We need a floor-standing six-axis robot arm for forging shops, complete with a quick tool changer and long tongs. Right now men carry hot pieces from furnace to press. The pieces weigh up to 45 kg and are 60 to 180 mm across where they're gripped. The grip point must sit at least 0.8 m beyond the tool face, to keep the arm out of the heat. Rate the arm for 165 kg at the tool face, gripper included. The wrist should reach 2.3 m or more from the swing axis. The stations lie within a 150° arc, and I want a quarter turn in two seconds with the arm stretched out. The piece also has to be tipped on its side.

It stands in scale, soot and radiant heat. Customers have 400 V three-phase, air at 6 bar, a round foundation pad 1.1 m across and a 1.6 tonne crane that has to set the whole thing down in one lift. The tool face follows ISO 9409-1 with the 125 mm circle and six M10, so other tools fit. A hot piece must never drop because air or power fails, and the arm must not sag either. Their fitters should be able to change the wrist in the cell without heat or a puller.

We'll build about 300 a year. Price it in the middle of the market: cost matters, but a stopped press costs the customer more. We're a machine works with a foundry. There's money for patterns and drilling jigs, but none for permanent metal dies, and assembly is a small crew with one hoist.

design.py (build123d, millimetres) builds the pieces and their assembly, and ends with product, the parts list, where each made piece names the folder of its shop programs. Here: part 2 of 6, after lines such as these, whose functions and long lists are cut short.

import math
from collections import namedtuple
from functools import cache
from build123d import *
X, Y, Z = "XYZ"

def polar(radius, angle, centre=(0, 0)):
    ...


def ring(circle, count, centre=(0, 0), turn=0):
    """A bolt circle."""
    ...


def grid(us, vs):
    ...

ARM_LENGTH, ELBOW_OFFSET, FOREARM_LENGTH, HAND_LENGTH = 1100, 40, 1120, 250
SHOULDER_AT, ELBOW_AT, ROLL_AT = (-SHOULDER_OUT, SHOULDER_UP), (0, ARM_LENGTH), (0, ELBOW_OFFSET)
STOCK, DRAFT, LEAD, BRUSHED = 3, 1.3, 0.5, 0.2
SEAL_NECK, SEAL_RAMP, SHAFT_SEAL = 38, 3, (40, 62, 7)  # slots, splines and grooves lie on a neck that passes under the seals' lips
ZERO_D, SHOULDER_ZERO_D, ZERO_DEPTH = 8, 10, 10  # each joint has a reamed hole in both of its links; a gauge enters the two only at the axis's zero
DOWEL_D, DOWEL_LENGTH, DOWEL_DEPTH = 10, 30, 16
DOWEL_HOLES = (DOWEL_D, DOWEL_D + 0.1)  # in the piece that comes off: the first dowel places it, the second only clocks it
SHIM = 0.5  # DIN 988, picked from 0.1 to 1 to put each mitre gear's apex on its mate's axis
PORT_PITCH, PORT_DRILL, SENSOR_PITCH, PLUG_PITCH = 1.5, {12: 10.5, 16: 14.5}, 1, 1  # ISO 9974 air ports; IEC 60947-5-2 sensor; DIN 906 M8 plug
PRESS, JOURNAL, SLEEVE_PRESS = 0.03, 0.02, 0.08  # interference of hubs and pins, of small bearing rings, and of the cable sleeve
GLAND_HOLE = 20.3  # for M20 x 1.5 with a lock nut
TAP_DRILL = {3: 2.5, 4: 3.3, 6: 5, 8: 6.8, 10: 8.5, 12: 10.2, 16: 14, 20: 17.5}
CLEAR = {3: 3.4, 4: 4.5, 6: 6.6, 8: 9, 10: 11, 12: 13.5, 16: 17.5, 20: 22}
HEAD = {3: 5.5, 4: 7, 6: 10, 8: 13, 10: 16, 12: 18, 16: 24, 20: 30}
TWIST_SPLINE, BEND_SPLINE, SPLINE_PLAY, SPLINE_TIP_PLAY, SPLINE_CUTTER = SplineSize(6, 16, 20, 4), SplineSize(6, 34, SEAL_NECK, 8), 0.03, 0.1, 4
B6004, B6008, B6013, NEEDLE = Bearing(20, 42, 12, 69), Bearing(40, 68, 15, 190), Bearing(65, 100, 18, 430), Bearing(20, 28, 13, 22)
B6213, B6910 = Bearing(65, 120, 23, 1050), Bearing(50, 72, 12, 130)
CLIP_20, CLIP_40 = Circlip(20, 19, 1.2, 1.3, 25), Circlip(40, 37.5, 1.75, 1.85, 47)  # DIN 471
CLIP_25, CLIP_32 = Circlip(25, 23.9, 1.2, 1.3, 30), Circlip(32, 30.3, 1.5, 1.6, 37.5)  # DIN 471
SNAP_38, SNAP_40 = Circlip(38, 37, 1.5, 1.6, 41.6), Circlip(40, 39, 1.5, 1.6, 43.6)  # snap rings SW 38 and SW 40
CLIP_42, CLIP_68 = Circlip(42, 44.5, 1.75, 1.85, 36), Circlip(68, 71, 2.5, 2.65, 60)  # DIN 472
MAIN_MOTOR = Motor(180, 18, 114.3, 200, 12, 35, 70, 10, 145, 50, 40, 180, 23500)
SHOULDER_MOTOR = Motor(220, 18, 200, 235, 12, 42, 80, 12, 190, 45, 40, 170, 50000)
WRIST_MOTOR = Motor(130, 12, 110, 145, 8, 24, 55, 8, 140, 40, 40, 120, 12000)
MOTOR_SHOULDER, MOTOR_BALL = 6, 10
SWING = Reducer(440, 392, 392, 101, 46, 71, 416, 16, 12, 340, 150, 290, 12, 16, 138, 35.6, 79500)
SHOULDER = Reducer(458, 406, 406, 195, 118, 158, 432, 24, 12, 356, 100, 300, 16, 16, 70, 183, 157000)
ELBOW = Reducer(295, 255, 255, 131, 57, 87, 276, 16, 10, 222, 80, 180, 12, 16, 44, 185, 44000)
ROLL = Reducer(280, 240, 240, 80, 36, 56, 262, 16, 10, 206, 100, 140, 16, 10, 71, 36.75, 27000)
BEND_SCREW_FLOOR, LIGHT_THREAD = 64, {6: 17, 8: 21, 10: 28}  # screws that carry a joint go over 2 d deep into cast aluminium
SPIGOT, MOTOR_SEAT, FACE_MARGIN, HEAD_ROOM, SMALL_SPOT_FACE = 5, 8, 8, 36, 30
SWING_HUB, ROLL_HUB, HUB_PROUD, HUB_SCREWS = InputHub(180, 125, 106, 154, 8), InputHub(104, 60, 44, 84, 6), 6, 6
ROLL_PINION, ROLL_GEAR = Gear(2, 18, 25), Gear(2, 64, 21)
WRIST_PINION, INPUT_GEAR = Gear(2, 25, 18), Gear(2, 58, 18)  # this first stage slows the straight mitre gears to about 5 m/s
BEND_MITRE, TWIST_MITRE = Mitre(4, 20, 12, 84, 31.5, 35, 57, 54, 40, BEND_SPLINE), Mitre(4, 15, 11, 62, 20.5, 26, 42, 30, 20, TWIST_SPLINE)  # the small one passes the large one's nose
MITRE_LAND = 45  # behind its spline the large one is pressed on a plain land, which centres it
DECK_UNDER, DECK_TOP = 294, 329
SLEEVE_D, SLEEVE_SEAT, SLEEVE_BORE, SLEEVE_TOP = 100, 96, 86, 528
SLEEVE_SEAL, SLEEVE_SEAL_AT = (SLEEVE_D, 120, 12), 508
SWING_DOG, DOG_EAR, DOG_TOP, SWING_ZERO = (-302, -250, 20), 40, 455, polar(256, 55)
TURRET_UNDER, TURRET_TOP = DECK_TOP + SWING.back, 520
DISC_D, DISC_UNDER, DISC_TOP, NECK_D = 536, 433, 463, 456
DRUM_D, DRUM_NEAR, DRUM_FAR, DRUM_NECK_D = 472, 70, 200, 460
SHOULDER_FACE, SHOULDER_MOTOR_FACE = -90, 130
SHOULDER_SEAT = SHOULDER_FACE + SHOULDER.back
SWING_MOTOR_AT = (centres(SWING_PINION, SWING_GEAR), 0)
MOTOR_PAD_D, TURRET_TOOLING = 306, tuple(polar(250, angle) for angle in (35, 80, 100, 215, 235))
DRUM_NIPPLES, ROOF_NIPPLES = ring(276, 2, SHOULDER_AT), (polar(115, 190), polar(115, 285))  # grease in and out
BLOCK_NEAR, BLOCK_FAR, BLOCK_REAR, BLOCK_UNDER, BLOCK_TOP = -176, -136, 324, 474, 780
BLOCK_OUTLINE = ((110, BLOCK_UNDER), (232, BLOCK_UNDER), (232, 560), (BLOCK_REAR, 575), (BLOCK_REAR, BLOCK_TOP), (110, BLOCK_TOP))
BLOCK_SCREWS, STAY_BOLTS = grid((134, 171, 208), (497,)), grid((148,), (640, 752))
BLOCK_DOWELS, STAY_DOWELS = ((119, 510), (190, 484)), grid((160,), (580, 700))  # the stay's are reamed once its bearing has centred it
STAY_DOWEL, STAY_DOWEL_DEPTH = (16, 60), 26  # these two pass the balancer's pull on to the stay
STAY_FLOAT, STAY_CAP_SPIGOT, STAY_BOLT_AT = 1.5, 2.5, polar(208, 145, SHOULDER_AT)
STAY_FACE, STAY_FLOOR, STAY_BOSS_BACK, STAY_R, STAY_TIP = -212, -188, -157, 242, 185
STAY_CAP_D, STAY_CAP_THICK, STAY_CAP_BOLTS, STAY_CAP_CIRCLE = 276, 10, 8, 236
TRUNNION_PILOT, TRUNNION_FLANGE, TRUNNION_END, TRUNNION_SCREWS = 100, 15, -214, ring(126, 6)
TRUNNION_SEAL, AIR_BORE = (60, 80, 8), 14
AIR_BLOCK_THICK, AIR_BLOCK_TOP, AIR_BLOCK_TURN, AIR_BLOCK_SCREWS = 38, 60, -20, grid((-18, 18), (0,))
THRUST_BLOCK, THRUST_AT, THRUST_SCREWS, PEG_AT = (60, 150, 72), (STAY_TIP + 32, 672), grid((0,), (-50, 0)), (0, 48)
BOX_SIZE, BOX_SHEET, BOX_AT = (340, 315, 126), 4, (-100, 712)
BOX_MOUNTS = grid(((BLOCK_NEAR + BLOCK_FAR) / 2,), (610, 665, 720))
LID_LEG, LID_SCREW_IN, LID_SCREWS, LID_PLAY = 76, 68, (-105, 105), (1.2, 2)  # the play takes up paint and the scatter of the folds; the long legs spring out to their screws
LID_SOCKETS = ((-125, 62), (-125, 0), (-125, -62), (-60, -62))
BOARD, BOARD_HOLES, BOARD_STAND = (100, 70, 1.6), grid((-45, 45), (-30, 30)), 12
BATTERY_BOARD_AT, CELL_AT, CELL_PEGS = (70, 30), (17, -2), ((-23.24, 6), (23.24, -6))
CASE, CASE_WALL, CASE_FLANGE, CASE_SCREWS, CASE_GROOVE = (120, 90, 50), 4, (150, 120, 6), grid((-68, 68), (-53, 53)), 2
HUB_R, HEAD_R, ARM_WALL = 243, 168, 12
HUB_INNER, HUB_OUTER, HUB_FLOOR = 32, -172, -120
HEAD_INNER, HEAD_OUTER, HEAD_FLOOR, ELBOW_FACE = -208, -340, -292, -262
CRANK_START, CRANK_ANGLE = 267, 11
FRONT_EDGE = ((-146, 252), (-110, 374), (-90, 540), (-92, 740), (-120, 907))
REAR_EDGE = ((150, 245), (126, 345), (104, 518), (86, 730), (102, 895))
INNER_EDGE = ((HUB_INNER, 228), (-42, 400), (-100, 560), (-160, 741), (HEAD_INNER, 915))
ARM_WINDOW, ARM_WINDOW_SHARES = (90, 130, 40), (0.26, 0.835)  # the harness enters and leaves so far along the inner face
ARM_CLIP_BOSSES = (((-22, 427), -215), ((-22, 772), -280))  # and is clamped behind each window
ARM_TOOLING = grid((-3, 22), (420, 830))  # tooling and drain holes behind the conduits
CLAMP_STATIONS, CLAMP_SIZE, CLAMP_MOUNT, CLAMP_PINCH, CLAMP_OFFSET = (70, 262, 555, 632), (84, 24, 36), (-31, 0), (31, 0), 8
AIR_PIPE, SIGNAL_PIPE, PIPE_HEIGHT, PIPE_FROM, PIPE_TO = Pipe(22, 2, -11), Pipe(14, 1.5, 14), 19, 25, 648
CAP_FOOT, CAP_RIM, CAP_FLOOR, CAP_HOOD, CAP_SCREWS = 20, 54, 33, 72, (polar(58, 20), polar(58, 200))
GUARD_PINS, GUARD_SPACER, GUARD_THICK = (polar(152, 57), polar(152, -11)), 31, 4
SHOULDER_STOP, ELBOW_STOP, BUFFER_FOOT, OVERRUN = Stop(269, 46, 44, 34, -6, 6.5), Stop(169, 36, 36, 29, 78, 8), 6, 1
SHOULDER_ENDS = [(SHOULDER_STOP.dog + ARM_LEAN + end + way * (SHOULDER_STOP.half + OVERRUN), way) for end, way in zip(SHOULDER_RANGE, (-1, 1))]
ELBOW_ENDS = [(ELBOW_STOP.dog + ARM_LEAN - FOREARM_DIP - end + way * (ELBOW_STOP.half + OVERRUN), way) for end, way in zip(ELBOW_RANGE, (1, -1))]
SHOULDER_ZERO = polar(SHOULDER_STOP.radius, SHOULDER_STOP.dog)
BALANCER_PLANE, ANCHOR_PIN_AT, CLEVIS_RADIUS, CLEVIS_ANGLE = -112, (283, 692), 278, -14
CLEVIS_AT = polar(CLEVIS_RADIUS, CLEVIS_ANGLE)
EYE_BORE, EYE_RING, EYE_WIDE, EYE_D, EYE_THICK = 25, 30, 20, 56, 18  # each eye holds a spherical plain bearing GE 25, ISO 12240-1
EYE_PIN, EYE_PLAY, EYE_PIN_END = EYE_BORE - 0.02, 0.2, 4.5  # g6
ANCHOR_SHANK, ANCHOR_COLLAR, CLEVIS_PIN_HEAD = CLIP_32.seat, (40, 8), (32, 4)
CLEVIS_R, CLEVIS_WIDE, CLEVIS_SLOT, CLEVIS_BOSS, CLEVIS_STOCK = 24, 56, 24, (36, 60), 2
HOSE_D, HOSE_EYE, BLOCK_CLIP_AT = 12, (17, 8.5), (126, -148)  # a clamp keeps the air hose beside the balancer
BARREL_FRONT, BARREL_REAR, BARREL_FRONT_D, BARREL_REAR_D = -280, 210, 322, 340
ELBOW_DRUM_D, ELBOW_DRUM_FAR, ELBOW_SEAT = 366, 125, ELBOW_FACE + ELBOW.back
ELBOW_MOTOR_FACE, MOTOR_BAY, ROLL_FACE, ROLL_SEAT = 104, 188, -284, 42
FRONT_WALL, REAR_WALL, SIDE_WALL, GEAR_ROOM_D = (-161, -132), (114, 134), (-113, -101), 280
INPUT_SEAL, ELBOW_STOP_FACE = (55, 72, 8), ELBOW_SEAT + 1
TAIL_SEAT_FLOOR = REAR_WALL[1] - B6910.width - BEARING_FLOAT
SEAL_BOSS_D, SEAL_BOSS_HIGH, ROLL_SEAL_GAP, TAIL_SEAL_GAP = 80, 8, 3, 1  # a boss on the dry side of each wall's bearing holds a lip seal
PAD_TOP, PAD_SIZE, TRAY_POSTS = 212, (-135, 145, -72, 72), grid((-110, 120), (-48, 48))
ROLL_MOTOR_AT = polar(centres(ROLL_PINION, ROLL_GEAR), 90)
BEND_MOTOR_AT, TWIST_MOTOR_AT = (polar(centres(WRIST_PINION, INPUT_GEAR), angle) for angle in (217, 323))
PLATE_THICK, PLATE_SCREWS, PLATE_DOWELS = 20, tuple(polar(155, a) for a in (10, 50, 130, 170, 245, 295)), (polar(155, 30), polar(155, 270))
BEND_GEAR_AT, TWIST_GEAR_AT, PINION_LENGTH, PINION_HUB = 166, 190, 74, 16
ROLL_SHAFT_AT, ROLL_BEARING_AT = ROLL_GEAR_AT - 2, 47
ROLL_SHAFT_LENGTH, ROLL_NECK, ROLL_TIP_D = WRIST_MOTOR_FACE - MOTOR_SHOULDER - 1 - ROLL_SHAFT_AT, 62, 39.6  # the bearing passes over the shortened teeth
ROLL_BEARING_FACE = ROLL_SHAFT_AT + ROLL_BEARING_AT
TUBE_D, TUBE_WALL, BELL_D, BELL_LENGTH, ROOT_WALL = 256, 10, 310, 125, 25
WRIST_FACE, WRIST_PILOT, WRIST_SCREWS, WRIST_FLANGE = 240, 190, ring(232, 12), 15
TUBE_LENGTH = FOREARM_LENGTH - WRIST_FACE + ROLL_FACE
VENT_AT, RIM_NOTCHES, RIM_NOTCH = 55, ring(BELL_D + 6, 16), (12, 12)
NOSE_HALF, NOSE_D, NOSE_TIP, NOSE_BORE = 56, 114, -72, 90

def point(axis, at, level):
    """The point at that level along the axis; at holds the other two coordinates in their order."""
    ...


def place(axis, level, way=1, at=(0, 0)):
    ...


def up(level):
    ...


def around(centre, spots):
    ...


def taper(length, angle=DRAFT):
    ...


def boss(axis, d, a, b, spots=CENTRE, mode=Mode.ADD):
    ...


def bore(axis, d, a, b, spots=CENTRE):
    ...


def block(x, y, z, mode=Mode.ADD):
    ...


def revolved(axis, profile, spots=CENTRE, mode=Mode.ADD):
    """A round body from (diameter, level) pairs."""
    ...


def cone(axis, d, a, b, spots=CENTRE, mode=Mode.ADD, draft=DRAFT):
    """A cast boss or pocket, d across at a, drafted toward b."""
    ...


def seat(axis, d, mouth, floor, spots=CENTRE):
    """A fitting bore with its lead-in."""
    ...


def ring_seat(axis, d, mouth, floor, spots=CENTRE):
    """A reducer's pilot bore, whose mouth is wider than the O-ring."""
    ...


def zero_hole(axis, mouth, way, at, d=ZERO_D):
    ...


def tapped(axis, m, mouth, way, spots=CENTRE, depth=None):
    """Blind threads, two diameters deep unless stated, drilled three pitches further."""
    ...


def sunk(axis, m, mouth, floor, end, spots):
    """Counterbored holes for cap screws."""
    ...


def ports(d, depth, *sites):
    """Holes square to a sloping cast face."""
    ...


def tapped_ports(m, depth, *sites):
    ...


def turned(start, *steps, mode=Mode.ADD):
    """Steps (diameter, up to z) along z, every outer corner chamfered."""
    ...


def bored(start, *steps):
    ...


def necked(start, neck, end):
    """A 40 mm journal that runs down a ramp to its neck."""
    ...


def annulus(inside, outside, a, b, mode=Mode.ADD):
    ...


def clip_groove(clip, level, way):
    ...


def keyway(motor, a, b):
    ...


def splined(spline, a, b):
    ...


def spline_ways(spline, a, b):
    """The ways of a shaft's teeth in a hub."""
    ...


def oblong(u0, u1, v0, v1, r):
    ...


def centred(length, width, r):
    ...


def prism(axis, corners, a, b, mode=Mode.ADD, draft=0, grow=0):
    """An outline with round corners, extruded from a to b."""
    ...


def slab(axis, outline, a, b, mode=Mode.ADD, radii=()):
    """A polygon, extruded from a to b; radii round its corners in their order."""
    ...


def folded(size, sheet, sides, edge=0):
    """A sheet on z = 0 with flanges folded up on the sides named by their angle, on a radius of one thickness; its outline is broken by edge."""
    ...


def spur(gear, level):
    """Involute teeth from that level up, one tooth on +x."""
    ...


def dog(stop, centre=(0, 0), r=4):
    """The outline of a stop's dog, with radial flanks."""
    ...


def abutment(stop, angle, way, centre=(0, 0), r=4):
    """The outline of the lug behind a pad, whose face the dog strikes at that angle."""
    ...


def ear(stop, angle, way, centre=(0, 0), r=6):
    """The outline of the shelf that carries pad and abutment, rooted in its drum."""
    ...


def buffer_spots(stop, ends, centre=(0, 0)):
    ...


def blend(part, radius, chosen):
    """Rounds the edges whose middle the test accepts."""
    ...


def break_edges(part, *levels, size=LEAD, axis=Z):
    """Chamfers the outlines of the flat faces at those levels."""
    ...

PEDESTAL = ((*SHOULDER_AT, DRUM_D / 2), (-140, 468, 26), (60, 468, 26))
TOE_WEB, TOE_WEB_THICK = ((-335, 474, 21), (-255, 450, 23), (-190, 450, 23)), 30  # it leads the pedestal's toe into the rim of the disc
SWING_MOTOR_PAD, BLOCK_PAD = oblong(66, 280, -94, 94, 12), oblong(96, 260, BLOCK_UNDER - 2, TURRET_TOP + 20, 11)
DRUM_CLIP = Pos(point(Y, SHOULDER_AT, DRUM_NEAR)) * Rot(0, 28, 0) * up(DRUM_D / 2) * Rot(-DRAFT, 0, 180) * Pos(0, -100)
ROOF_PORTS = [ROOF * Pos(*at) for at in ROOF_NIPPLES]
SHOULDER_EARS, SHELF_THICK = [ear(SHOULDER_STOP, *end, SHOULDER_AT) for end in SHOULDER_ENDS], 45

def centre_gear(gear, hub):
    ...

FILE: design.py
@cache
def turret_skin():
    reach = DISC_D / 2 + 2
    with BuildPart() as disc:
        boss(Z, DISC_D, DISC_UNDER - 10, DISC_TOP + 10)
        slab(X, [(-reach, DISC_UNDER), (0, DISC_UNDER - taper(reach)), (reach, DISC_UNDER), (reach, DISC_TOP), (0, DISC_TOP + taper(reach)), (-reach, DISC_TOP)], -reach, reach, Mode.INTERSECT)
    with BuildPart() as gear_case:
        prism(Z, ((0, 0, 165), (208, BLOCK_FAR + 13, 16), (240, -80, 16), (240, 80, 16)), DISC_TOP - 10, TURRET_TOP + 10)
        slab(X, [(-reach, DISC_UNDER), (reach, DISC_UNDER), (reach, TURRET_TOP - 1), (0, TURRET_TOP - 1 + taper(reach)), (-reach, TURRET_TOP - 1)], -reach, reach, Mode.INTERSECT)
    with BuildPart() as skin:
        prism(Y, PEDESTAL, DRUM_NEAR, DRUM_FAR, draft=DRAFT)
        blend(skin, 14, lambda p: p.Y > DRUM_FAR - 0.1)
        prism(Y, TOE_WEB, DRUM_NEAR, DRUM_NEAR + TOE_WEB_THICK, draft=DRAFT)
        for shelf, end in zip(SHOULDER_EARS, SHOULDER_ENDS):
            prism(Y, shelf, DRUM_NEAR, DRUM_NEAR + SHELF_THICK, draft=DRAFT)
            prism(Y, abutment(SHOULDER_STOP, *end, SHOULDER_AT), DRUM_NEAR, DRUM_NEAR - SHOULDER_STOP.high, draft=DRAFT)
        cone(Y, DRUM_D - 50, DRUM_FAR + 1, SHOULDER_MOTOR_FACE + 2, [SHOULDER_AT], Mode.SUBTRACT, 2)  # the motor stands in the open drum
        for way in (-1, 1):
            prism(Y, oblong(*SWING_DOG[:2], TURRET_UNDER + 1, DOG_TOP - 10, 4), 0, way * SWING_DOG[2], draft=DRAFT)
            prism(Y, oblong(SWING_DOG[0] - 2, SWING_DOG[1] + 4, DISC_UNDER - 5, DOG_TOP, 4), 0, way * DOG_EAR, draft=DRAFT)
        add(disc.part)
        add(gear_case.part)
        boss(Z, NECK_D, TURRET_UNDER - STOCK, DISC_UNDER + 5)
        boss(Y, DRUM_NECK_D, SHOULDER_SEAT - STOCK, DRUM_NEAR, [SHOULDER_AT])
    return skin.part


@cache
def turret_room():
    """The two gear cases and the hollow of the pedestal"""
    roof = DECK_TOP + SWING.length
    with BuildPart() as room:
        prism(Y, PEDESTAL, DRUM_NEAR + 20, DRUM_FAR - 20, grow=-21)
        bore(Y, DRUM_D - 14, 0, DRUM_FAR, [SHOULDER_AT])
        bore(Z, 316, TURRET_UNDER, TURRET_TOP - 8)
        revolved(Z, [(SWING.tail - 2 * STOCK, 360), (SWING.tail - 2 * STOCK, roof), (280, roof), (280, TURRET_TOP - 26), (SLEEVE_D + 6, TURRET_TOP - 26), (SLEEVE_D + 6, TURRET_TOP + 40)])
        revolved(Z, [(76, roof - 2), (76, 465), (130, 472), (130, TURRET_TOP - 26), (MAIN_MOTOR.pilot - 8, TURRET_TOP - 20), (MAIN_MOTOR.pilot - 8, TURRET_TOP + 40)], [SWING_MOTOR_AT])
        floor = SHOULDER_FACE + SHOULDER.length + 4
        revolved(Y, [(SHOULDER.tail - 2 * STOCK, 0), (SHOULDER.tail - 2 * STOCK, floor), (SHOULDER_MOTOR.pilot - 8, floor), (SHOULDER_MOTOR.pilot - 8, SHOULDER_MOTOR_FACE + 30)], [SHOULDER_AT])
        boss(Y, 70, DRUM_NEAR - 10, DRUM_FAR + 10, [(-125, 610)])
    return room.part


def make_turret():
    with BuildPart() as turret:
        add(turret_skin())
        add(turret_room(), mode=Mode.SUBTRACT)
        # seat of the swing reducer
        bore(Z, DISC_D, TURRET_UNDER - 10, TURRET_UNDER)
        ring_seat(Z, SWING.tail, TURRET_UNDER, DECK_TOP + SWING.length + 2)
        tapped(Z, SWING.case_screw, TURRET_UNDER, 1, ring(SWING.case_circle, SWING.case_count))
        # seats of the swing motor and the sleeve's seal
        prism(Z, SWING_MOTOR_PAD, TURRET_TOP, TURRET_TOP + 12, Mode.SUBTRACT)
        seat(Z, MAIN_MOTOR.pilot, TURRET_TOP, TURRET_TOP - MOTOR_SEAT, [SWING_MOTOR_AT])
        tapped(Z, MAIN_MOTOR.screw, TURRET_TOP, -1, ring(MAIN_MOTOR.circle, 4, SWING_MOTOR_AT))
        bore(Z, SLEEVE_SEAL[1], TURRET_TOP - 30, SLEEVE_SEAL_AT)
        # seats of the shoulder reducer and its motor
        bore(Y, DRUM_NECK_D + 10, SHOULDER_SEAT - 10, SHOULDER_SEAT, [SHOULDER_AT])
        ring_seat(Y, SHOULDER.tail, SHOULDER_SEAT, SHOULDER_FACE + SHOULDER.length + 2, [SHOULDER_AT])
        tapped(Y, SHOULDER.case_screw, SHOULDER_SEAT, 1, ring(SHOULDER.case_circle, SHOULDER.case_count, SHOULDER_AT))
        tapped(Y, 8, DRUM_NEAR, 1, buffer_spots(SHOULDER_STOP, SHOULDER_ENDS, SHOULDER_AT))
        zero_hole(Y, DRUM_NEAR, 1, *around(SHOULDER_AT, [SHOULDER_ZERO]), SHOULDER_ZERO_D)
        bore(Z, ZERO_D, TURRET_UNDER, TURRET_TOP, [SWING_ZERO])
        bore(Y, MOTOR_PAD_D, SHOULDER_MOTOR_FACE, SHOULDER_MOTOR_FACE + 5, [SHOULDER_AT])
        seat(Y, SHOULDER_MOTOR.pilot, SHOULDER_MOTOR_FACE, SHOULDER_MOTOR_FACE - MOTOR_SEAT, [SHOULDER_AT])
        bore(Y, SHOULDER_MOTOR.screw, SHOULDER_MOTOR_FACE - 30, SHOULDER_MOTOR_FACE, ring(SHOULDER_MOTOR.circle, 4, SHOULDER_AT))
        # face for the rear block
        prism(Y, BLOCK_PAD, BLOCK_FAR - 30, BLOCK_FAR, Mode.SUBTRACT)
        tapped(Y, 16, BLOCK_FAR, 1, BLOCK_SCREWS)
        bore(Y, DOWEL_D - PRESS, BLOCK_FAR, BLOCK_FAR + DOWEL_DEPTH, BLOCK_DOWELS)
        tapped_ports(8, 14, DRUM_CLIP)
        bore(Y, 8, SHOULDER_MOTOR_FACE - 30, SHOULDER_MOTOR_FACE, DRUM_NIPPLES)
        ports(8, 12, *ROOF_PORTS)
        ports(TAP_DRILL[8], 36, *ROOF_PORTS)
        bore(Z, CLEAR[6], TURRET_UNDER, TURRET_TOP, TURRET_TOOLING)  # tooling holes
    return turret.part


def make_rear_block():
    with BuildPart() as plate:
        slab(Y, BLOCK_OUTLINE, BLOCK_NEAR, BLOCK_FAR, radii=(6, 6, 20, 6, 6, 6))
        break_edges(plate, BLOCK_NEAR, BLOCK_FAR, axis=Y)
        bore(Y, CLEAR[16], BLOCK_NEAR, BLOCK_FAR, BLOCK_SCREWS)
        bore(Y, 20, BLOCK_NEAR, BLOCK_FAR, STAY_BOLTS)
        for d, at in zip(DOWEL_HOLES, BLOCK_DOWELS):
            bore(Y, d, BLOCK_FAR - DOWEL_DEPTH + 1, BLOCK_FAR, [at])
        bore(Y, STAY_DOWEL[0] - PRESS, BLOCK_NEAR, BLOCK_NEAR + STAY_DOWEL_DEPTH, STAY_DOWELS)
        seat(Y, ANCHOR_SHANK, BLOCK_FAR, BLOCK_NEAR, [ANCHOR_PIN_AT])
        tapped(Z, 8, BLOCK_TOP, -1, [BLOCK_CLIP_AT], 14)
        tapped(Y, 12, BLOCK_NEAR, 1, around(THRUST_AT, THRUST_SCREWS))
        tapped(X, 12, BLOCK_REAR, -1, BOX_MOUNTS)
    return plate.part


STAY_BEARING_BACK = STAY_CAP_SPIGOT + STAY_FLOAT + B6213.width
STAY_OUTLINE, STAY_CHAMFER = ((*SHOULDER_AT, STAY_R), (STAY_TIP - 14, 558, 14), (STAY_TIP - 14, 772, 14)), 2
STAY_PAD, STAY_SEAT = oblong(100, 220, 520, 820, 12), STAY_FLOOR + STAY_BEARING_BACK + STAY_FLOAT


@cache
def stay_skin():
    dish = ((*SHOULDER_AT, 182), (-117, 742, 62))
    with BuildPart() as groove:
        prism(Y, ((-190, 608, 7), (112, 720, 8), (112, 738, 8), (-40, 790, 8)), STAY_FACE - 1, STAY_FLOOR - 2, draft=6)
        prism(Y, dish, STAY_FLOOR, STAY_FACE - 2, Mode.SUBTRACT, 6, grow=26)
    with BuildPart() as skin:
        prism(Y, STAY_OUTLINE, BLOCK_NEAR + 1.5, STAY_FACE, draft=2)
        prism(Y, dish, STAY_FACE - 1, STAY_FLOOR - 2, Mode.SUBTRACT, 8)
        blend(skin, 5, lambda p: abs(p.Y - STAY_FACE) < 0.1 or abs(p.Y - STAY_FLOOR + 2) < 0.1)
        add(groove.part, mode=Mode.SUBTRACT)
        prism(Y, ((0, 692, 8), (92, 728, 8), (0, 764, 8)), STAY_FLOOR - 3, BLOCK_NEAR + 2, Mode.SUBTRACT, 4)
        cone(Y, STAY_CAP_D, BLOCK_NEAR + 1.5, STAY_BOSS_BACK, [SHOULDER_AT], draft=10)  # bearing boss
    return skin.part


def make_stay():
    with BuildPart() as stay:
        add(stay_skin())
        break_edges(stay, BLOCK_NEAR + 1.5, size=STAY_CHAMFER, axis=Y)  # round the back
        prism(Y, STAY_PAD, BLOCK_NEAR, BLOCK_NEAR + 5, Mode.SUBTRACT)
        bore(Y, STAY_CAP_D + 4, STAY_FLOOR - 5, STAY_FLOOR, [SHOULDER_AT])
        seat(Y, B6213.outside, STAY_FLOOR, STAY_SEAT, [SHOULDER_AT])
        bore(Y, B6213.outside - 10, STAY_FLOOR, STAY_BOSS_BACK, [SHOULDER_AT])
        bore(Y, 12, STAY_FLOOR, STAY_BOSS_BACK, ring(STAY_CAP_CIRCLE, STAY_CAP_BOLTS, SHOULDER_AT))
        sunk(Y, 20, STAY_FACE - 1, STAY_FACE + 2, BLOCK_NEAR, STAY_BOLTS)
        seat(Y, HEAD[20] + 2, STAY_FACE, STAY_FACE + 2, STAY_BOLTS)
        bore(Y, STAY_DOWEL[0] - PRESS, STAY_FACE, BLOCK_NEAR, STAY_DOWELS)
        tapped(Y, 12, STAY_FACE, 1, [STAY_BOLT_AT])
    return stay.part


def make_stay_cap():
    with BuildPart() as cap:
        turned(-STAY_CAP_SPIGOT, (B6213.outside - 0.1, 0), (STAY_CAP_D, STAY_CAP_THICK), (190, 18), (140, 23))
        bored(-STAY_CAP_SPIGOT, (B6213.outside - 10, 1), (TRUNNION_SEAL[1], 1 + TRUNNION_SEAL[2]), (TRUNNION_SEAL[0] + 3, 23))
        bore(Z, CLEAR[12], 0, STAY_CAP_THICK, ring(STAY_CAP_CIRCLE, STAY_CAP_BOLTS))
    return cap.part


TRUNNION_LENGTH, TRUNNION_JOURNAL = HUB_FLOOR - TRUNNION_END, HUB_FLOOR - STAY_FLOOR - STAY_BEARING_BACK
TRUNNION_PORT = 26


def make_shoulder_trunnion():
    with BuildPart() as trunnion:
        turned(-SPIGOT, (TRUNNION_PILOT - 0.04, 0), (150, TRUNNION_FLANGE), (74, TRUNNION_JOURNAL), (B6213.bore + JOURNAL, TRUNNION_JOURNAL + B6213.width), (TRUNNION_SEAL[0], TRUNNION_LENGTH))
        bore(Z, CLEAR[10], 0, TRUNNION_FLANGE, TRUNNION_SCREWS)
        tapped(Z, 8, TRUNNION_LENGTH, -1, [polar(u, AIR_BLOCK_TURN) for u, _ in AIR_BLOCK_SCREWS])
        bore(Z, AIR_BORE, TRUNNION_PORT - 10, TRUNNION_LENGTH)  # the tool's air passes along the axis
        bore(X, 12, 0, 40, [(0, TRUNNION_PORT)])
    return trunnion.part


AIR_BLOCK = ((0, -45, 36), (26, AIR_BLOCK_TOP - 10, 10), (-26, AIR_BLOCK_TOP - 10, 10))
AIR_BLOCK_FLUTES, FLUTE_DEPTH = [oblong(u - 8, u + 8, -62, -16, 7) for u in (-16, 16)], 14


def make_air_block():
    with BuildPart() as body:
        prism(Z, AIR_BLOCK, 0, AIR_BLOCK_THICK)
        for flute in AIR_BLOCK_FLUTES:
            prism(Z, flute, AIR_BLOCK_THICK - FLUTE_DEPTH, AIR_BLOCK_THICK, Mode.SUBTRACT)
        bore(Z, CLEAR[8], 0, AIR_BLOCK_THICK, AIR_BLOCK_SCREWS)
        bore(Z, AIR_BORE, 0, 28)
        bore(Z, 18, 0, 1.6)  # for an O-ring 14 x 2
        bore(Y, PORT_DRILL[12], 0, AIR_BLOCK_TOP, [(0, AIR_BLOCK_THICK / 2)])
        bore(Y, 12, AIR_BLOCK_TOP - 16, AIR_BLOCK_TOP, [(0, AIR_BLOCK_THICK / 2)])
    return body.part


def make_thrust_block():
    length, width, high = THRUST_BLOCK
    with BuildPart() as body:
        prism(Z, centred(length, width, 5), 0, high)
        sunk(Z, 12, high, high - 20, 0, THRUST_SCREWS)
        tapped(Z, 10, high, -1, [PEG_AT])
        tapped(Y, 10, width / 2, -1, [(0, high / 2)], 14)
    return body.part


def make_rear_box(edge=BRUSHED):
    with BuildPart() as box:
        folded(BOX_SIZE, BOX_SHEET, (0, 90, 180, 270), edge)
        prism(Z, BOX_WINDOW, 0, BOX_SHEET, Mode.SUBTRACT)
        bore(Z, CLEAR[12], 0, BOX_SHEET, around((-BOX_AT[0], -BOX_AT[1]), BOX_MOUNTS))
        bore(X, CLEAR[10], -BOX_SIZE[0], BOX_SIZE[0], grid(LID_SCREWS, (LID_SCREW_IN,)))
        bore(Y, GLAND_HOLE, 0, BOX_SIZE[1], [BOX_VENT_AT])
    return box.part


BOX_VENT_AT, BOX_WINDOW = (-120, 60), oblong(-33, 110, 60, 104, 10)
LID_SIZE = (*(size - 2 * BOX_SHEET - play for size, play in zip(BOX_SIZE, LID_PLAY)), LID_LEG)
LID_NUTS, CLINCH_HOLE, CLINCH_SHANK, CLINCH_HIGH = grid(LID_SCREWS, (BOX_SIZE[2] - LID_SCREW_IN,)), 14, 3.5, 7.5


def make_rear_lid(edge=BRUSHED):
    with BuildPart() as lid:
        folded(LID_SIZE, BOX_SHEET, (0, 180), edge)
        bore(X, CLINCH_HOLE, -LID_SIZE[0], LID_SIZE[0], LID_NUTS)
        bore(Z, GLAND_HOLE, 0, BOX_SHEET, [(u, -v) for u, v in LID_SOCKETS])
        bore(Z, 3, 0, BOX_SHEET, around(BATTERY_BOARD_AT, BOARD_HOLES))
        bore(Z, 4, 0, BOX_SHEET, around(BATTERY_BOARD_AT, CASE_SCREWS))
    return lid.part


def bare_board():
    with BuildPart() as board:
        block((-BOARD[0] / 2, BOARD[0] / 2), (-BOARD[1] / 2, BOARD[1] / 2), (0, BOARD[2]))
        bore(Z, 3.2, 0, BOARD[2], BOARD_HOLES)
    return board.part


def make_battery_board():
    with BuildPart() as board:
        add(bare_board())
        bore(Z, 2.64, 0, BOARD[2], around(CELL_AT, CELL_PEGS))  # for the cell's holder
    return board.part


def make_terminal_board():
    return bare_board()


# ================================================================ lower arm
CRANK_END = CRANK_START + (STAY_FACE - HEAD_OUTER) / math.tan(math.radians(CRANK_ANGLE))
ARM_FLANK = Pos(CLAMP_OFFSET, STAY_FACE, CRANK_START) * Rot(CRANK_ANGLE, 0, 0) * place(Y, 0, -1)
CLAMP_SITES = [ARM_FLANK * Pos(0, station) for station in CLAMP_STATIONS]
INNER_CURVE = Edge.make_spline([Vector(5, y, z) for y, z in INNER_EDGE])
ARM_WINDOWS = [Plane(INNER_CURVE @ share, x_dir=(1, 0, 0), z_dir=(INNER_CURVE % share).cross(Vector(1, 0, 0))).location for share in ARM_WINDOW_SHARES]
ELBOW_DOG_TIP, ARM_ZERO = ELBOW_STOP_FACE - 3, (0, (HEAD_FLOOR + ELBOW_FACE) / 2)


def arm_outline(y, wall=0):
    """The lower arm seen along its axes: two hubs and a waisted beam."""
    grow = (y - STAY_FACE) * taper(1) - wall
    edges, ends = [], []
    for side, edge, low, high in ((-1, FRONT_EDGE, 150, 196), (1, REAR_EDGE, 32, -25)):
        ends.append([point(Y, polar(HUB_R + grow, low), y), point(Y, polar(HEAD_R + grow, high, ELBOW_AT), y)])
        tangents = [point(Y, polar(1, angle + side * 90), 0) for angle in (low, high)]
        edges.append(Edge.make_spline([ends[-1][0], *(point(Y, (x + side * grow, z), y) for x, z in edge), ends[-1][1]], tangents))
    edges.append(Edge.make_three_point_arc(ends[0][0], (0, y, -HUB_R - grow), ends[1][0]))
    edges.append(Edge.make_three_point_arc(ends[0][1], (0, y, ARM_LENGTH + HEAD_R + grow), ends[1][1]))
    return Face(Wire(edges))

def arm_body(wall=0):
    low, high = -HUB_R - 50, ARM_LENGTH + HEAD_R + 50
    with BuildPart() as body:
        loft([arm_outline(HUB_INNER + 5, wall), arm_outline(HEAD_OUTER - 5, wall)], ruled=True)
        with BuildSketch(Plane.YZ):
            with BuildLine():
                crank = Spline(*((y - wall, z) for y, z in INNER_EDGE))
                Polyline(crank @ 1, (HEAD_INNER - wall, high), (HEAD_OUTER + wall, high), (HEAD_OUTER + wall, CRANK_END),
                         (STAY_FACE + wall, CRANK_START), (STAY_FACE + wall, low), (HUB_INNER - wall, low), crank @ 0)
            make_face()
        extrude(amount=2 * HUB_R, both=True, mode=Mode.INTERSECT)
    return body.part


STAY_SWEEP = ((0, 0, STAY_R + 5), (560, -100, 60), (330, 545, 60))
# The clevis's upper flank is radial, and leaves the way to the zero hole free.
CLEVIS_OUTLINE = [(*at, CLEVIS_R) for at in (CLEVIS_AT, polar(HUB_R - 30, CLEVIS_ANGLE), polar(HUB_R - 30, CLEVIS_ANGLE - 14))]


def astride(width):
    """The levels of two faces that far apart, one on each side of the balancer's plane."""
    return BALANCER_PLANE - width / 2, BALANCER_PLANE + width / 2


def clevis_ears():
    with BuildPart() as ears:
        prism(Y, CLEVIS_OUTLINE, *astride(CLEVIS_WIDE), draft=-DRAFT)
        bore(Y, 4 * CLEVIS_RADIUS, *astride(CLEVIS_SLOT))
        boss(Y, CLEVIS_BOSS[0], *astride(CLEVIS_BOSS[1] + 2 * CLEVIS_STOCK), [CLEVIS_AT])
        bore(Y, EYE_D, *astride(EYE_WIDE - 2 * CLEVIS_STOCK), [CLEVIS_AT])
    return ears.part


@cache
def arm_skin():
    with BuildPart() as skin:
        add(arm_body())
        outer = [face for face in skin.faces().filter_by(GeomType.PLANE) if face.normal_at().Y < -0.9]
        fillet([edge for face in outer for edge in face.edges() if abs((edge % 0.5).X) < 0.99 or edge.length > 400], 8)
        add(clevis_ears())
        blend(skin, 3, lambda p: math.dist((p.X, p.Z), CLEVIS_AT) < 4 * CLEVIS_R and math.hypot(p.X, p.Z) < HUB_R + 5 and abs(p.Y - BALANCER_PLANE) < CLEVIS_WIDE)
        prism(Y, dog(ELBOW_STOP, ELBOW_AT), ELBOW_DOG_TIP, ELBOW_FACE, draft=DRAFT)
        for end in (DRUM_NEAR - 4, -28):
            prism(Y, dog(SHOULDER_STOP._replace(radius=265, wide=54)), HUB_INNER, end, draft=DRAFT)
        prism(Y, STAY_SWEEP, HUB_OUTER, HEAD_OUTER, Mode.SUBTRACT, -3)  # the arm swings behind the stay
        cone(Y, 2 * HUB_R - 50, HUB_OUTER - 1, HUB_FLOOR - 2, mode=Mode.SUBTRACT, draft=6)
        cone(Y, 2 * HEAD_R - 58, HEAD_OUTER - 1, HEAD_FLOOR - 2, [ELBOW_AT], Mode.SUBTRACT, 4)
    return skin.part


@cache
def arm_room():
    """The hollow of the beam, its two windows and the pockets of the reducers"""
    with BuildPart() as window:
        prism(Z, centred(*ARM_WINDOW), -2 * ARM_WALL, 5)
    with BuildPart() as room:
        add(arm_body(ARM_WALL))
        block((-300, 300), (HEAD_OUTER, HUB_INNER), (HUB_R - 40, ARM_LENGTH - HEAD_R + 30), Mode.INTERSECT)
        bore(Y, 2 * HUB_R + 4, HEAD_OUTER, HUB_INNER)
        bore(Y, 2 * HEAD_R + 24, HEAD_OUTER, HUB_INNER, [ELBOW_AT])
        prism(Y, STAY_SWEEP, HUB_OUTER + ARM_WALL, HEAD_OUTER, Mode.SUBTRACT, grow=ARM_WALL + 2)
        with Locations(*ARM_WINDOWS):
            add(window.part)
        for at, top in ARM_CLIP_BOSSES:
            cone(Y, 25, top - 25, top, [at], Mode.SUBTRACT)
        cone(Y, SHOULDER.outside + 11, HUB_INNER + 1, SHOULDER_FACE + SHOULDER.front - 18)
        cone(Y, SHOULDER.pilot + 17, HUB_INNER + 1, SHOULDER_FACE + 2)
        cone(Y, ELBOW.outside + 8, HEAD_INNER + 1, ELBOW_FACE + 2, [ELBOW_AT])
        boss(X, 30, HUB_R - 40, HUB_R + 20, [(HUB_FLOOR - TRUNNION_PORT + 2, 0)])
    return room.part


CLEVIS_FACES = (*zip(astride(CLEVIS_BOSS[1]), (-1, 1)), *zip(astride(EYE_WIDE + 2 * EYE_PLAY), (1, -1)))


def make_lower_arm():
    with BuildPart() as arm:
        add(arm_skin())
        add(arm_room(), mode=Mode.SUBTRACT)
        for reducer, face, floor, at in ((SHOULDER, SHOULDER_FACE, HUB_FLOOR, (0, 0)), (ELBOW, ELBOW_FACE, HEAD_FLOOR, ELBOW_AT)):
            bore(Y, reducer.pilot + FACE_MARGIN, face, face + 5, [at])
            bore(Y, reducer.circle + HEAD_ROOM, floor - 5, floor, [at])
            seat(Y, reducer.spigot, face, floor, [at])
            bore(Y, CLEAR[reducer.screw], floor, face, ring(reducer.circle, reducer.count, at))
        bore(Y, CLEAR[6], HEAD_OUTER, HUB_INNER, ARM_TOOLING)
        tapped(Y, 10, HUB_FLOOR, 1, TRUNNION_SCREWS)
        tapped(Y, 8, HEAD_FLOOR, 1, around(ELBOW_AT, CAP_SCREWS))
        tapped(Y, 10, HEAD_OUTER, 1, around(ELBOW_AT, GUARD_PINS))
        for at, top in ARM_CLIP_BOSSES:
            tapped(Y, 8, top, -1, [at], 14)
        bore(Y, SHOULDER_ZERO_D, HUB_FLOOR, DRUM_NEAR, [SHOULDER_ZERO])
        zero_hole(Z, ARM_LENGTH + HEAD_R - 2, -1, ARM_ZERO)
        for face, way in CLEVIS_FACES:
            bore(Y, CLEVIS_BOSS[0] + 2, face, face + 2 * way * CLEVIS_STOCK, [CLEVIS_AT])
        bore(Y, EYE_BORE, *astride(CLEVIS_BOSS[1]), [CLEVIS_AT])
        ports(6, 12, *(site * Pos(*CLAMP_MOUNT) for site in CLAMP_SITES))
        ports(TAP_DRILL[6], ARM_WALL + 3, *(site * Pos(*CLAMP_MOUNT) for site in CLAMP_SITES))
    return arm.part


CLAMP_OUTLINE, CLAMP_SLIT = oblong(-CLAMP_SIZE[0] / 2, CLAMP_SIZE[0] / 2, 0, CLAMP_SIZE[2], 3), 4


@cache
def make_pipe_clamp():
    length, width, high = CLAMP_SIZE
    with BuildPart() as clamp:
        prism(Y, CLAMP_OUTLINE, -width / 2, width / 2)
        for pipe in (AIR_PIPE, SIGNAL_PIPE):
            seat(Y, pipe.d, width / 2, -width, [(pipe.across, PIPE_HEIGHT)])
        block((AIR_PIPE.across, length), (-width, width), (PIPE_HEIGHT - CLAMP_SLIT / 2, PIPE_HEIGHT + CLAMP_SLIT / 2), Mode.SUBTRACT)  # the screw draws this slit shut
        bore(Z, CLEAR[6], 0, high, [CLAMP_MOUNT])
        bore(Z, CLEAR[6], PIPE_HEIGHT, high, [CLAMP_PINCH])
        bore(Z, 6, 0, PIPE_HEIGHT, [CLAMP_PINCH])
    return clamp.part


def conduit(pipe):
    with BuildPart() as tube:
        annulus(pipe.d - 2 * pipe.wall, pipe.d, 0, PIPE_TO - PIPE_FROM)
    return tube.part


def make_air_conduit():
    return conduit(AIR_PIPE)


def make_signal_conduit():
    return conduit(SIGNAL_PIPE)


CAP_FOOT_D, CAP_BOSSES = 146, ring(208, 6)


@cache
def elbow_cap_skin():
    hexagon = tuple((*at, 22) for at in ring(204, 6))
    with BuildPart() as skin:
        prism(Z, hexagon, CAP_FOOT, CAP_RIM, draft=3)
        prism(Z, hexagon, CAP_RIM + 1, CAP_FLOOR + 1, Mode.SUBTRACT, 6, grow=-13)
        cone(Z, 30, CAP_FLOOR, CAP_RIM + 4, CAP_BOSSES, draft=4)
        prism(Z, ((*polar(52, 290), 34), (*polar(52, 110), 34)), CAP_FLOOR, CAP_HOOD, draft=6)
        prism(Z, ((*polar(50, 290), 18), (*polar(50, 110), 18)), CAP_HOOD + 1, CAP_FLOOR + 4, Mode.SUBTRACT, 6)
        cone(Z, CAP_FOOT_D, CAP_FOOT, -2, draft=3)
        cone(Z, 92, -3, CAP_FOOT - 1, mode=Mode.SUBTRACT, draft=6)
    return skin.part


def make_elbow_cap():
    with BuildPart() as cap:
        add(elbow_cap_skin())
        bore(Z, 2 * CAP_FOOT_D, -5, 0)
        sunk(Z, 8, CAP_FLOOR + 2, CAP_FLOOR, 0, CAP_SCREWS)
    return cap.part


def make_hose_guard():
    with BuildPart() as guard:
        prism(Z, ((*GUARD_PINS[1], 15), (*polar(112, 23), 42), (*GUARD_PINS[0], 15), (*polar(92, 40), 24)), 0, GUARD_THICK)
        bore(Z, CLEAR[10], 0, GUARD_THICK, GUARD_PINS)
    return guard.part


# ================================================================ balancer
ANCHOR_PIN_FACES, EYE_CLIP_AT = (BLOCK_NEAR - BALANCER_PLANE, BLOCK_FAR - BALANCER_PLANE), EYE_WIDE / 2 + EYE_PLAY
ANCHOR_CLIP_AT, CLEVIS_CLIP_AT = ANCHOR_PIN_FACES[0] - EYE_PLAY, CLEVIS_BOSS[1] / 2 + EYE_PLAY


def make_anchor_pin():
    (near, far), (collar, high) = ANCHOR_PIN_FACES, ANCHOR_COLLAR
    with BuildPart() as pin:
        turned(near - EYE_PIN_END, (ANCHOR_SHANK + PRESS, far), (collar, far + high), (EYE_RING, -EYE_WIDE / 2), (EYE_PIN, EYE_WIDE / 2 + EYE_PIN_END))
        clip_groove(CLIP_32, ANCHOR_CLIP_AT, -1)
        clip_groove(CLIP_25, EYE_CLIP_AT, 1)
    return pin.part


def make_clevis_pin():
    (head, high), half = CLEVIS_PIN_HEAD, CLEVIS_BOSS[1] / 2
    with BuildPart() as pin:
        turned(-half - high, (head, -half), (EYE_PIN, half + EYE_PIN_END))
        clip_groove(CLIP_25, CLEVIS_CLIP_AT, 1)
    return pin.part


# ================================================================ elbow housing and forearm
ROLL_SHAFT_SPOT, ELBOW_BAY = around(ROLL_AT, [ROLL_MOTOR_AT]), centred(MOTOR_BAY, MOTOR_BAY, 14)
BARREL_SLOPE = math.degrees(math.atan2((BARREL_REAR_D - BARREL_FRONT_D) / 2, BARREL_REAR - BARREL_FRONT + 2 * STOCK))
BARREL_CLIP = Pos(BARREL_REAR + STOCK, 0, ELBOW_OFFSET - BARREL_REAR_D / 2) * Rot(0, BARREL_SLOPE, 0) * Rot(180, 0, 0) * Pos(-33, 0)
BARREL_FAR, BARREL_NEAR = (up(ELBOW_OFFSET) * Rot(turn, 0, 0) * up(-ELBOW_OFFSET) * BARREL_CLIP for turn in (90, -110))
DRUM_PORTS = [Rot(0, turn, 0) * Pos(0, SIDE_WALL[0] - 7, ELBOW_DRUM_D / 2 - 2.5) for turn in (0, 150)]
ELBOW_PORTS = (*DRUM_PORTS, *(site * Pos(-357, 0) for site in (BARREL_FAR, BARREL_CLIP)))  # grease in and out, for the elbow and the roll reducer
ELBOW_ZERO, ROLL_ZERO = (0, -144), (BARREL_FRONT + 14, ELBOW_OFFSET)
TIE_HOLES = around(ROLL_AT, grid((-62, 62), (-40, 40)))  # for the tie bolts that hold the casting while it is bored; plugged afterward
HOSE_CLIP = BARREL_NEAR * Pos(16, 0) * Rot(0, 0, -90)
FRONT_SEAL_FLOOR, REAR_SEAL_FLOOR = FRONT_WALL[0] + SHAFT_SEAL[2], REAR_WALL[1] - SHAFT_SEAL[2]
ROLL_SEAL_FLOOR, TAIL_SEAL_FLOOR = ROLL_BEARING_FACE + B6008.width + ROLL_SEAL_GAP + SHAFT_SEAL[2], TAIL_SEAT_FLOOR - TAIL_SEAL_GAP - SHAFT_SEAL[2]


@cache
def elbow_skin():
    with BuildPart() as pad:
        for side in PAD_SIZE[2:]:
            prism(Y, oblong(*PAD_SIZE[:2], 120, PAD_TOP + 4, 10), 0, side, draft=DRAFT)
    with BuildPart() as skin:
        revolved(Y, [(ELBOW.outside - 1, ELBOW_SEAT - STOCK), (ELBOW.outside, ELBOW_STOP_FACE), (312, ELBOW_STOP_FACE), (314, -156), (344, -156), (346, -132),
                     (ELBOW_DRUM_D - 6, -132), (ELBOW_DRUM_D, 0), (ELBOW_DRUM_D - 6, ELBOW_DRUM_FAR)])
        blend(skin, 25, lambda p: p.Y > ELBOW_DRUM_FAR - 0.1)
        for end in ELBOW_ENDS:
            prism(Y, ear(ELBOW_STOP, *end), 0, ELBOW_STOP_FACE, draft=DRAFT, grow=taper(ELBOW_STOP_FACE))
            prism(Y, abutment(ELBOW_STOP, *end), ELBOW_STOP_FACE, ELBOW_STOP_FACE - ELBOW_STOP.high, draft=DRAFT)
        revolved(X, [(BARREL_FRONT_D, BARREL_FRONT - STOCK), (BARREL_REAR_D, BARREL_REAR + STOCK)], [ROLL_AT])
        add(pad.part)
        prism(Y, centred(MOTOR_BAY + 12, MOTOR_BAY + 12, 18), BARREL_REAR_D / 2, ELBOW_MOTOR_FACE + 2, Mode.SUBTRACT, 3)  # bay of the elbow motor
    return skin.part


@cache
def elbow_room():
    """A dry middle, and round it three sealed grease rooms: of the elbow reducer, the roll reducer and the wrist's spur gears"""
    floor = ROLL_FACE + ROLL.back - 2
    with BuildPart() as room:
        boss(Y, ELBOW_DRUM_D - 46, SIDE_WALL[0], ELBOW_DRUM_FAR - 20)
        boss(X, GEAR_ROOM_D + 8, FRONT_WALL[1] - 20, REAR_WALL[1], [ROLL_AT])
        block((FRONT_WALL[1], REAR_WALL[0]), (SIDE_WALL[1], 200), (-200, PAD_TOP - 36), Mode.INTERSECT)
        block((-114, REAR_WALL[1]), (ELBOW_MOTOR_FACE - 30, 200), (-114, 114), Mode.SUBTRACT)
        cone(X, SEAL_BOSS_D, FRONT_WALL[1], FRONT_WALL[1] + SEAL_BOSS_HIGH, ROLL_SHAFT_SPOT, Mode.SUBTRACT)
        cone(X, SEAL_BOSS_D, REAR_WALL[0], REAR_WALL[0] - SEAL_BOSS_HIGH, [ROLL_AT], Mode.SUBTRACT)
        revolved(X, [(ROLL.outside + 12, BARREL_FRONT - 30), (ROLL.outside + 12, floor), (ROLL.tail - 2 * STOCK, floor), (ROLL.tail - 2 * STOCK, floor + 40), (GEAR_ROOM_D, floor + 40),
                     (GEAR_ROOM_D, FRONT_WALL[0] - 2), (SHAFT_SEAL[1] - 8, FRONT_WALL[0] - 2), (SHAFT_SEAL[1] - 8, REAR_WALL[1] + 2), (GEAR_ROOM_D, REAR_WALL[1] + 2), (GEAR_ROOM_D, BARREL_REAR + 30)], [ROLL_AT])
        boss(X, SHAFT_SEAL[1] - 8, FRONT_WALL[0] - 5, REAR_WALL[1] + 5, ROLL_SHAFT_SPOT)
        revolved(Y, [(ELBOW.tail - 2 * STOCK, ELBOW_SEAT - 30), (ELBOW.tail - 2 * STOCK, SIDE_WALL[0]), (INPUT_SEAL[1] - 8, SIDE_WALL[0]), (INPUT_SEAL[1] - 8, 50),
                     (MAIN_MOTOR.pilot - 8, 50), (MAIN_MOTOR.pilot - 8, ELBOW_MOTOR_FACE + 30)])
    return room.part


def make_elbow_housing():
    with BuildPart() as housing:
        add(elbow_skin())
        add(elbow_room(), mode=Mode.SUBTRACT)
        block((BARREL_FRONT, BARREL_REAR), (-300, 300), (-300, PAD_TOP), Mode.INTERSECT)
        # elbow reducer and motor
        bore(Y, ELBOW.outside + 2, ELBOW_SEAT - 5, ELBOW_SEAT)
        ring_seat(Y, ELBOW.tail, ELBOW_SEAT, ELBOW_FACE + ELBOW.length + 2)
        tapped(Y, ELBOW.case_screw, ELBOW_SEAT, 1, ring(ELBOW.case_circle, ELBOW.case_count), LIGHT_THREAD[10])
        seat(Y, INPUT_SEAL[1], SIDE_WALL[0], SIDE_WALL[0] + INPUT_SEAL[2])
        tapped(Y, 8, ELBOW_STOP_FACE, 1, buffer_spots(ELBOW_STOP, ELBOW_ENDS))
        zero_hole(Z, 172, -1, ELBOW_ZERO)
        zero_hole(Y, BARREL_FRONT_D / 2 + 2, -1, ROLL_ZERO)
        prism(Y, ELBOW_BAY, ELBOW_MOTOR_FACE, ELBOW_MOTOR_FACE + 5, Mode.SUBTRACT)
        seat(Y, MAIN_MOTOR.pilot, ELBOW_MOTOR_FACE, ELBOW_MOTOR_FACE - MOTOR_SEAT)
        tapped(Y, MAIN_MOTOR.screw, ELBOW_MOTOR_FACE, -1, ring(MAIN_MOTOR.circle, 4), 20)
        # roll reducer and the bearing of its pinion shaft
        bore(X, ROLL.outside + FACE_MARGIN, BARREL_FRONT, ROLL_FACE + ROLL.back, [ROLL_AT])
        ring_seat(X, ROLL.tail, ROLL_FACE + ROLL.back, ROLL_FACE + ROLL.back + ROLL_SEAT, [ROLL_AT])
        tapped(X, ROLL.case_screw, ROLL_FACE + ROLL.back, 1, ring(ROLL.case_circle, ROLL.case_count, ROLL_AT), LIGHT_THREAD[10])
        seat(X, B6008.outside, FRONT_WALL[0] - 2, ROLL_BEARING_FACE + B6008.width, ROLL_SHAFT_SPOT)
        bore(X, CLIP_68.groove, ROLL_BEARING_FACE - CLIP_68.slot, ROLL_BEARING_FACE, ROLL_SHAFT_SPOT)
        seat(X, SHAFT_SEAL[1], ROLL_BEARING_FACE + B6008.width, ROLL_SEAL_FLOOR, ROLL_SHAFT_SPOT)
        seat(X, SHAFT_SEAL[1], FRONT_WALL[0] - 2, FRONT_SEAL_FLOOR, [ROLL_AT])
        seat(X, SHAFT_SEAL[1], REAR_WALL[1] + 2, REAR_SEAL_FLOOR, ROLL_SHAFT_SPOT)
        # rear bearing of the bend tube, and the motor plate
        bore(X, B6910.outside + 10, REAR_WALL[1], REAR_WALL[1] + 5, [ROLL_AT])
        seat(X, B6910.outside, REAR_WALL[1], TAIL_SEAT_FLOOR, [ROLL_AT])
        seat(X, SHAFT_SEAL[1], TAIL_SEAT_FLOOR, TAIL_SEAL_FLOOR, [ROLL_AT])
        tapped(X, 10, BARREL_REAR, -1, around(ROLL_AT, PLATE_SCREWS))
        bore(X, DOWEL_D - PRESS, BARREL_REAR - DOWEL_DEPTH, BARREL_REAR, around(ROLL_AT, PLATE_DOWELS))
        bore(X, 8, FRONT_WALL[0] - 5, REAR_WALL[1] + 5, TIE_HOLES)
        tapped(Z, 12, PAD_TOP, -1, TRAY_POSTS)
        tapped_ports(8, 14, BARREL_CLIP, HOSE_CLIP)
        ports(8, 12, *ELBOW_PORTS)
        ports(TAP_DRILL[8], 28, *ELBOW_PORTS[2:])
        ports(TAP_DRILL[8], 58, *DRUM_PORTS)
    return housing.part


WRIST_MOTORS = (ROLL_MOTOR_AT, BEND_MOTOR_AT, TWIST_MOTOR_AT)
WRIST_MOTOR_SCREWS = tuple(spot for at in WRIST_MOTORS for spot in ring(WRIST_MOTOR.circle, 4, at))
PLATE_NIPPLES = grid((-100, 100), (60,))


def make_motor_plate():
    with BuildPart() as plate:
        turned(0, (BARREL_REAR_D, PLATE_THICK))
        seat(Z, 32, 0, 5)  # room for the end of the twist shaft
        seat(Z, WRIST_MOTOR.pilot, PLATE_THICK, 0, WRIST_MOTORS)
        bore(Z, WRIST_MOTOR.screw, 0, PLATE_THICK, WRIST_MOTOR_SCREWS)
        bore(Z, CLEAR[10], 0, PLATE_THICK, PLATE_SCREWS)
        for d, at in zip(DOWEL_HOLES, PLATE_DOWELS):
            bore(Z, d, 0, PLATE_THICK, [at])
        bore(Z, 8, 0, PLATE_THICK, PLATE_NIPPLES)
    return plate.part


def make_roll_gear():
    return centre_gear(ROLL_GEAR, ROLL_HUB)


ROLL_SOCKET = WRIST_MOTOR.reach - MOTOR_SHOULDER + 3
ROLL_SLOT, ROLL_SLOT_FLOOR = oblong(-WRIST_MOTOR.key / 2, WRIST_MOTOR.key / 2, ROLL_SHAFT_LENGTH - ROLL_SOCKET + 4, ROLL_SHAFT_LENGTH + 8, 3.5), 10


def make_roll_pinion_shaft():
    with BuildPart() as shaft:
        spur(ROLL_PINION, 0)
        boss(Z, ROLL_TIP_D, 0, ROLL_PINION.width, mode=Mode.INTERSECT)
        boss(Z, 30, 1, ROLL_BEARING_AT)
        necked(ROLL_BEARING_AT - 6, ROLL_SHAFT_LENGTH - ROLL_NECK, ROLL_SHAFT_LENGTH)
        clip_groove(CLIP_40, ROLL_BEARING_AT, -1)
        clip_groove(CLIP_40, ROLL_BEARING_AT + B6008.width, 1)
        seat(Z, WRIST_MOTOR.shaft, ROLL_SHAFT_LENGTH, ROLL_SHAFT_LENGTH - ROLL_SOCKET)
        prism(X, ROLL_SLOT, ROLL_SLOT_FLOOR, 25, Mode.SUBTRACT)  # takes the motor's key
    return shaft.part


@cache
def make_wrist_pinion():
    with BuildPart() as pinion:
        turned(0, (42, PINION_LENGTH))
        spur(WRIST_PINION, PINION_HUB)
        bored(0, (WRIST_MOTOR.shaft, PINION_LENGTH))
        keyway(WRIST_MOTOR, 0, PINION_LENGTH)
    return pinion.part


# the long shafts are measured from the wrist centre
BEND_GEAR_FACES, TWIST_GEAR_FACES = ((FOREARM_LENGTH + at, FOREARM_LENGTH + at + INPUT_GEAR.width) for at in (BEND_GEAR_AT, TWIST_GEAR_AT))
BEND_TUBE_END, TWIST_SHAFT_END = BEND_GEAR_FACES[1] + 3.5, TWIST_GEAR_FACES[1] + 3
TUBE_BEARINGS, BOND_GAP = (BEND_MITRE.back, BEND_MITRE.back + B6008.width), 0.05
TWIST_SHAFT_START, BEND_TUBE_BORE, TUBE_CLIP_AT = -TWIST_MITRE.back - B6004.width, NEEDLE.outside, BEND_MITRE.back + 2 * B6008.width
STEADY_AT = 670  # a needle bearing halfway keeps the twist shaft from whirling
MITRE_CLIP_AT, SPLINE_RUN_OUT, TAIL_BEARING_AT = TWIST_MITRE.front - SHIM, 5, REAR_WALL[1] - B6910.width - BEND_GEAR_AT
BEND_SPLINES = ((BEND_MITRE.front, MITRE_LAND), (BEND_GEAR_FACES[0], BEND_TUBE_END))
TWIST_SPLINES = ((TWIST_SHAFT_START, -TWIST_MITRE.front), (TWIST_GEAR_FACES[0], TWIST_SHAFT_END))


def make_bend_input_gear():
    """Its long hub carries the tube's rear bearing, and slides off the tube with it once the snap ring is out."""
    with BuildPart() as wheel:
        spur(INPUT_GEAR, 0)
        turned(TAIL_BEARING_AT, (B6910.bore + JOURNAL, TAIL_BEARING_AT + B6910.width), (B6910.bore + 5, 1))
        bored(TAIL_BEARING_AT, (BEND_MITRE.bore, -SPLINE_RUN_OUT), (SEAL_NECK + 0.5, 0), (BEND_SPLINE.minor, INPUT_GEAR.width))
        spline_ways(BEND_SPLINE, 0, INPUT_GEAR.width)
    return wheel.part


def make_twist_input_gear():
    with BuildPart() as wheel:
        spur(INPUT_GEAR, 0)
        bored(0, (TWIST_SPLINE.minor, INPUT_GEAR.width))
        spline_ways(TWIST_SPLINE, 0, INPUT_GEAR.width)
    return wheel.part


def make_bend_tube():
    d, land, neck = BEND_MITRE.bore, MITRE_LAND + 2 * SHIM, BEND_GEAR_FACES[0] - SPLINE_RUN_OUT
    with BuildPart() as tube:
        revolved(Z, [(SEAL_NECK - 2 * LEAD, BEND_MITRE.front), (SEAL_NECK, BEND_MITRE.front + LEAD), (SEAL_NECK, land), (d, land + (d - SEAL_NECK) / 2),
                     (d, neck - SEAL_RAMP), (SEAL_NECK, neck), (SEAL_NECK, BEND_TUBE_END - LEAD), (SEAL_NECK - 2 * LEAD, BEND_TUBE_END)])
        annulus(B6008.bore - BOND_GAP, B6008.outside, TUBE_BEARINGS[0], TUBE_CLIP_AT, Mode.SUBTRACT)  # room for retaining compound under the front bearings
        bored(BEND_MITRE.front, (BEND_TUBE_BORE, BEND_TUBE_END))
        bore(X, 2.5, 0, d, [(0, STEADY_AT)])  # retaining compound reaches the middle bearing here
        clip_groove(SNAP_40, TUBE_CLIP_AT, 1)
        clip_groove(SNAP_38, BEND_GEAR_FACES[1], 1)
        for ends in BEND_SPLINES:
            splined(BEND_SPLINE, *ends)
    return tube.part


def make_twist_shaft():
    with BuildPart() as shaft:
        turned(TWIST_SHAFT_START + 0.5, (TWIST_MITRE.bore, TWIST_SHAFT_END))  # short of the bearing's face, so that the nose screw clamps
        tapped(Z, 6, TWIST_SHAFT_START, 1)
        clip_groove(CLIP_20, -MITRE_CLIP_AT, 1)
        for level, way in zip(TWIST_GEAR_FACES, (-1, 1)):
            clip_groove(CLIP_20, level, way)
        for ends in TWIST_SPLINES:
            splined(TWIST_SPLINE, *ends)
    return shaft.part


BELL_RIM, ROOT_FACE_D = 18, ROLL.circle + 22
BELL_SLOPE = math.degrees(math.atan2((BELL_D - TUBE_D) / 2, BELL_LENGTH - BELL_RIM))
FOREARM_VENT = Pos(taper(VENT_AT - BELL_RIM, BELL_SLOPE) - BELL_D / 2, 0, VENT_AT) * Rot(0, BELL_SLOPE - 90, 0)


@cache
def forearm_skin():
    with BuildPart() as skin:
        revolved(Z, [(BELL_D, -STOCK), (BELL_D, BELL_RIM), (TUBE_D, BELL_LENGTH), (TUBE_D, TUBE_LENGTH + STOCK)])
        blend(skin, 120, lambda p: abs(p.Z - BELL_RIM) < 0.1 or abs(p.Z - BELL_LENGTH) < 0.1)
    return skin.part


@cache
def forearm_room():
    inside, flange = TUBE_D - 2 * TUBE_WALL, TUBE_LENGTH - 30
    with BuildPart() as room:
        revolved(Z, [(ROLL.spigot - 8, -40), (ROLL.spigot - 8, ROOT_WALL + 2), (BELL_D - 34, ROOT_WALL + 2), (inside, BELL_LENGTH), (inside, flange - 25),
                     (WRIST_PILOT - 2 * STOCK, flange), (WRIST_PILOT - 2 * STOCK, TUBE_LENGTH + 40)])
        blend(room, 8, lambda p: math.hypot(p.X, p.Y) > 100 and any(abs(p.Z - z) < 0.1 for z in (ROOT_WALL + 2, flange - 25)))
    return room.part


def make_forearm():
    with BuildPart() as forearm:
        add(forearm_skin())
        add(forearm_room(), mode=Mode.SUBTRACT)
        boss(Z, 2 * BELL_D, 0, TUBE_LENGTH, mode=Mode.INTERSECT)
        break_edges(forearm, 0, TUBE_LENGTH)
        seat(Z, ROLL.spigot, 0, ROOT_WALL + 5)
        bore(Z, ROOT_FACE_D, ROOT_WALL, ROOT_WALL + 5)  # back-faced for the screw heads
        bore(Z, CLEAR[ROLL.screw], 0, ROOT_WALL, ring(ROLL.circle, ROLL.count))
        seat(Z, WRIST_PILOT, TUBE_LENGTH, TUBE_LENGTH - SPIGOT - 2)
        tapped(Z, 10, TUBE_LENGTH, -1, WRIST_SCREWS, LIGHT_THREAD[10])
        bore(Z, RIM_NOTCH[0], 0, RIM_NOTCH[1], RIM_NOTCHES)
        zero_hole(X, BELL_D / 2, -1, (0, 10))
        ports(16, 20, FOREARM_VENT)
    return forearm.part


# ================================================================ wrist
NOSE_NEAR_D, NOSE_FAR_D, NOSE_TIP_D = 154, 118, 60
WRIST_SPIGOT, CARTRIDGE_SEAT, CARRIER_SEAT, BEND_SEAT, NOSE_FLOOR = WRIST_PILOT - 0.06, WRIST_FACE - 35, 34, 8 - NOSE_HALF, 6 - TWIST_MITRE.back
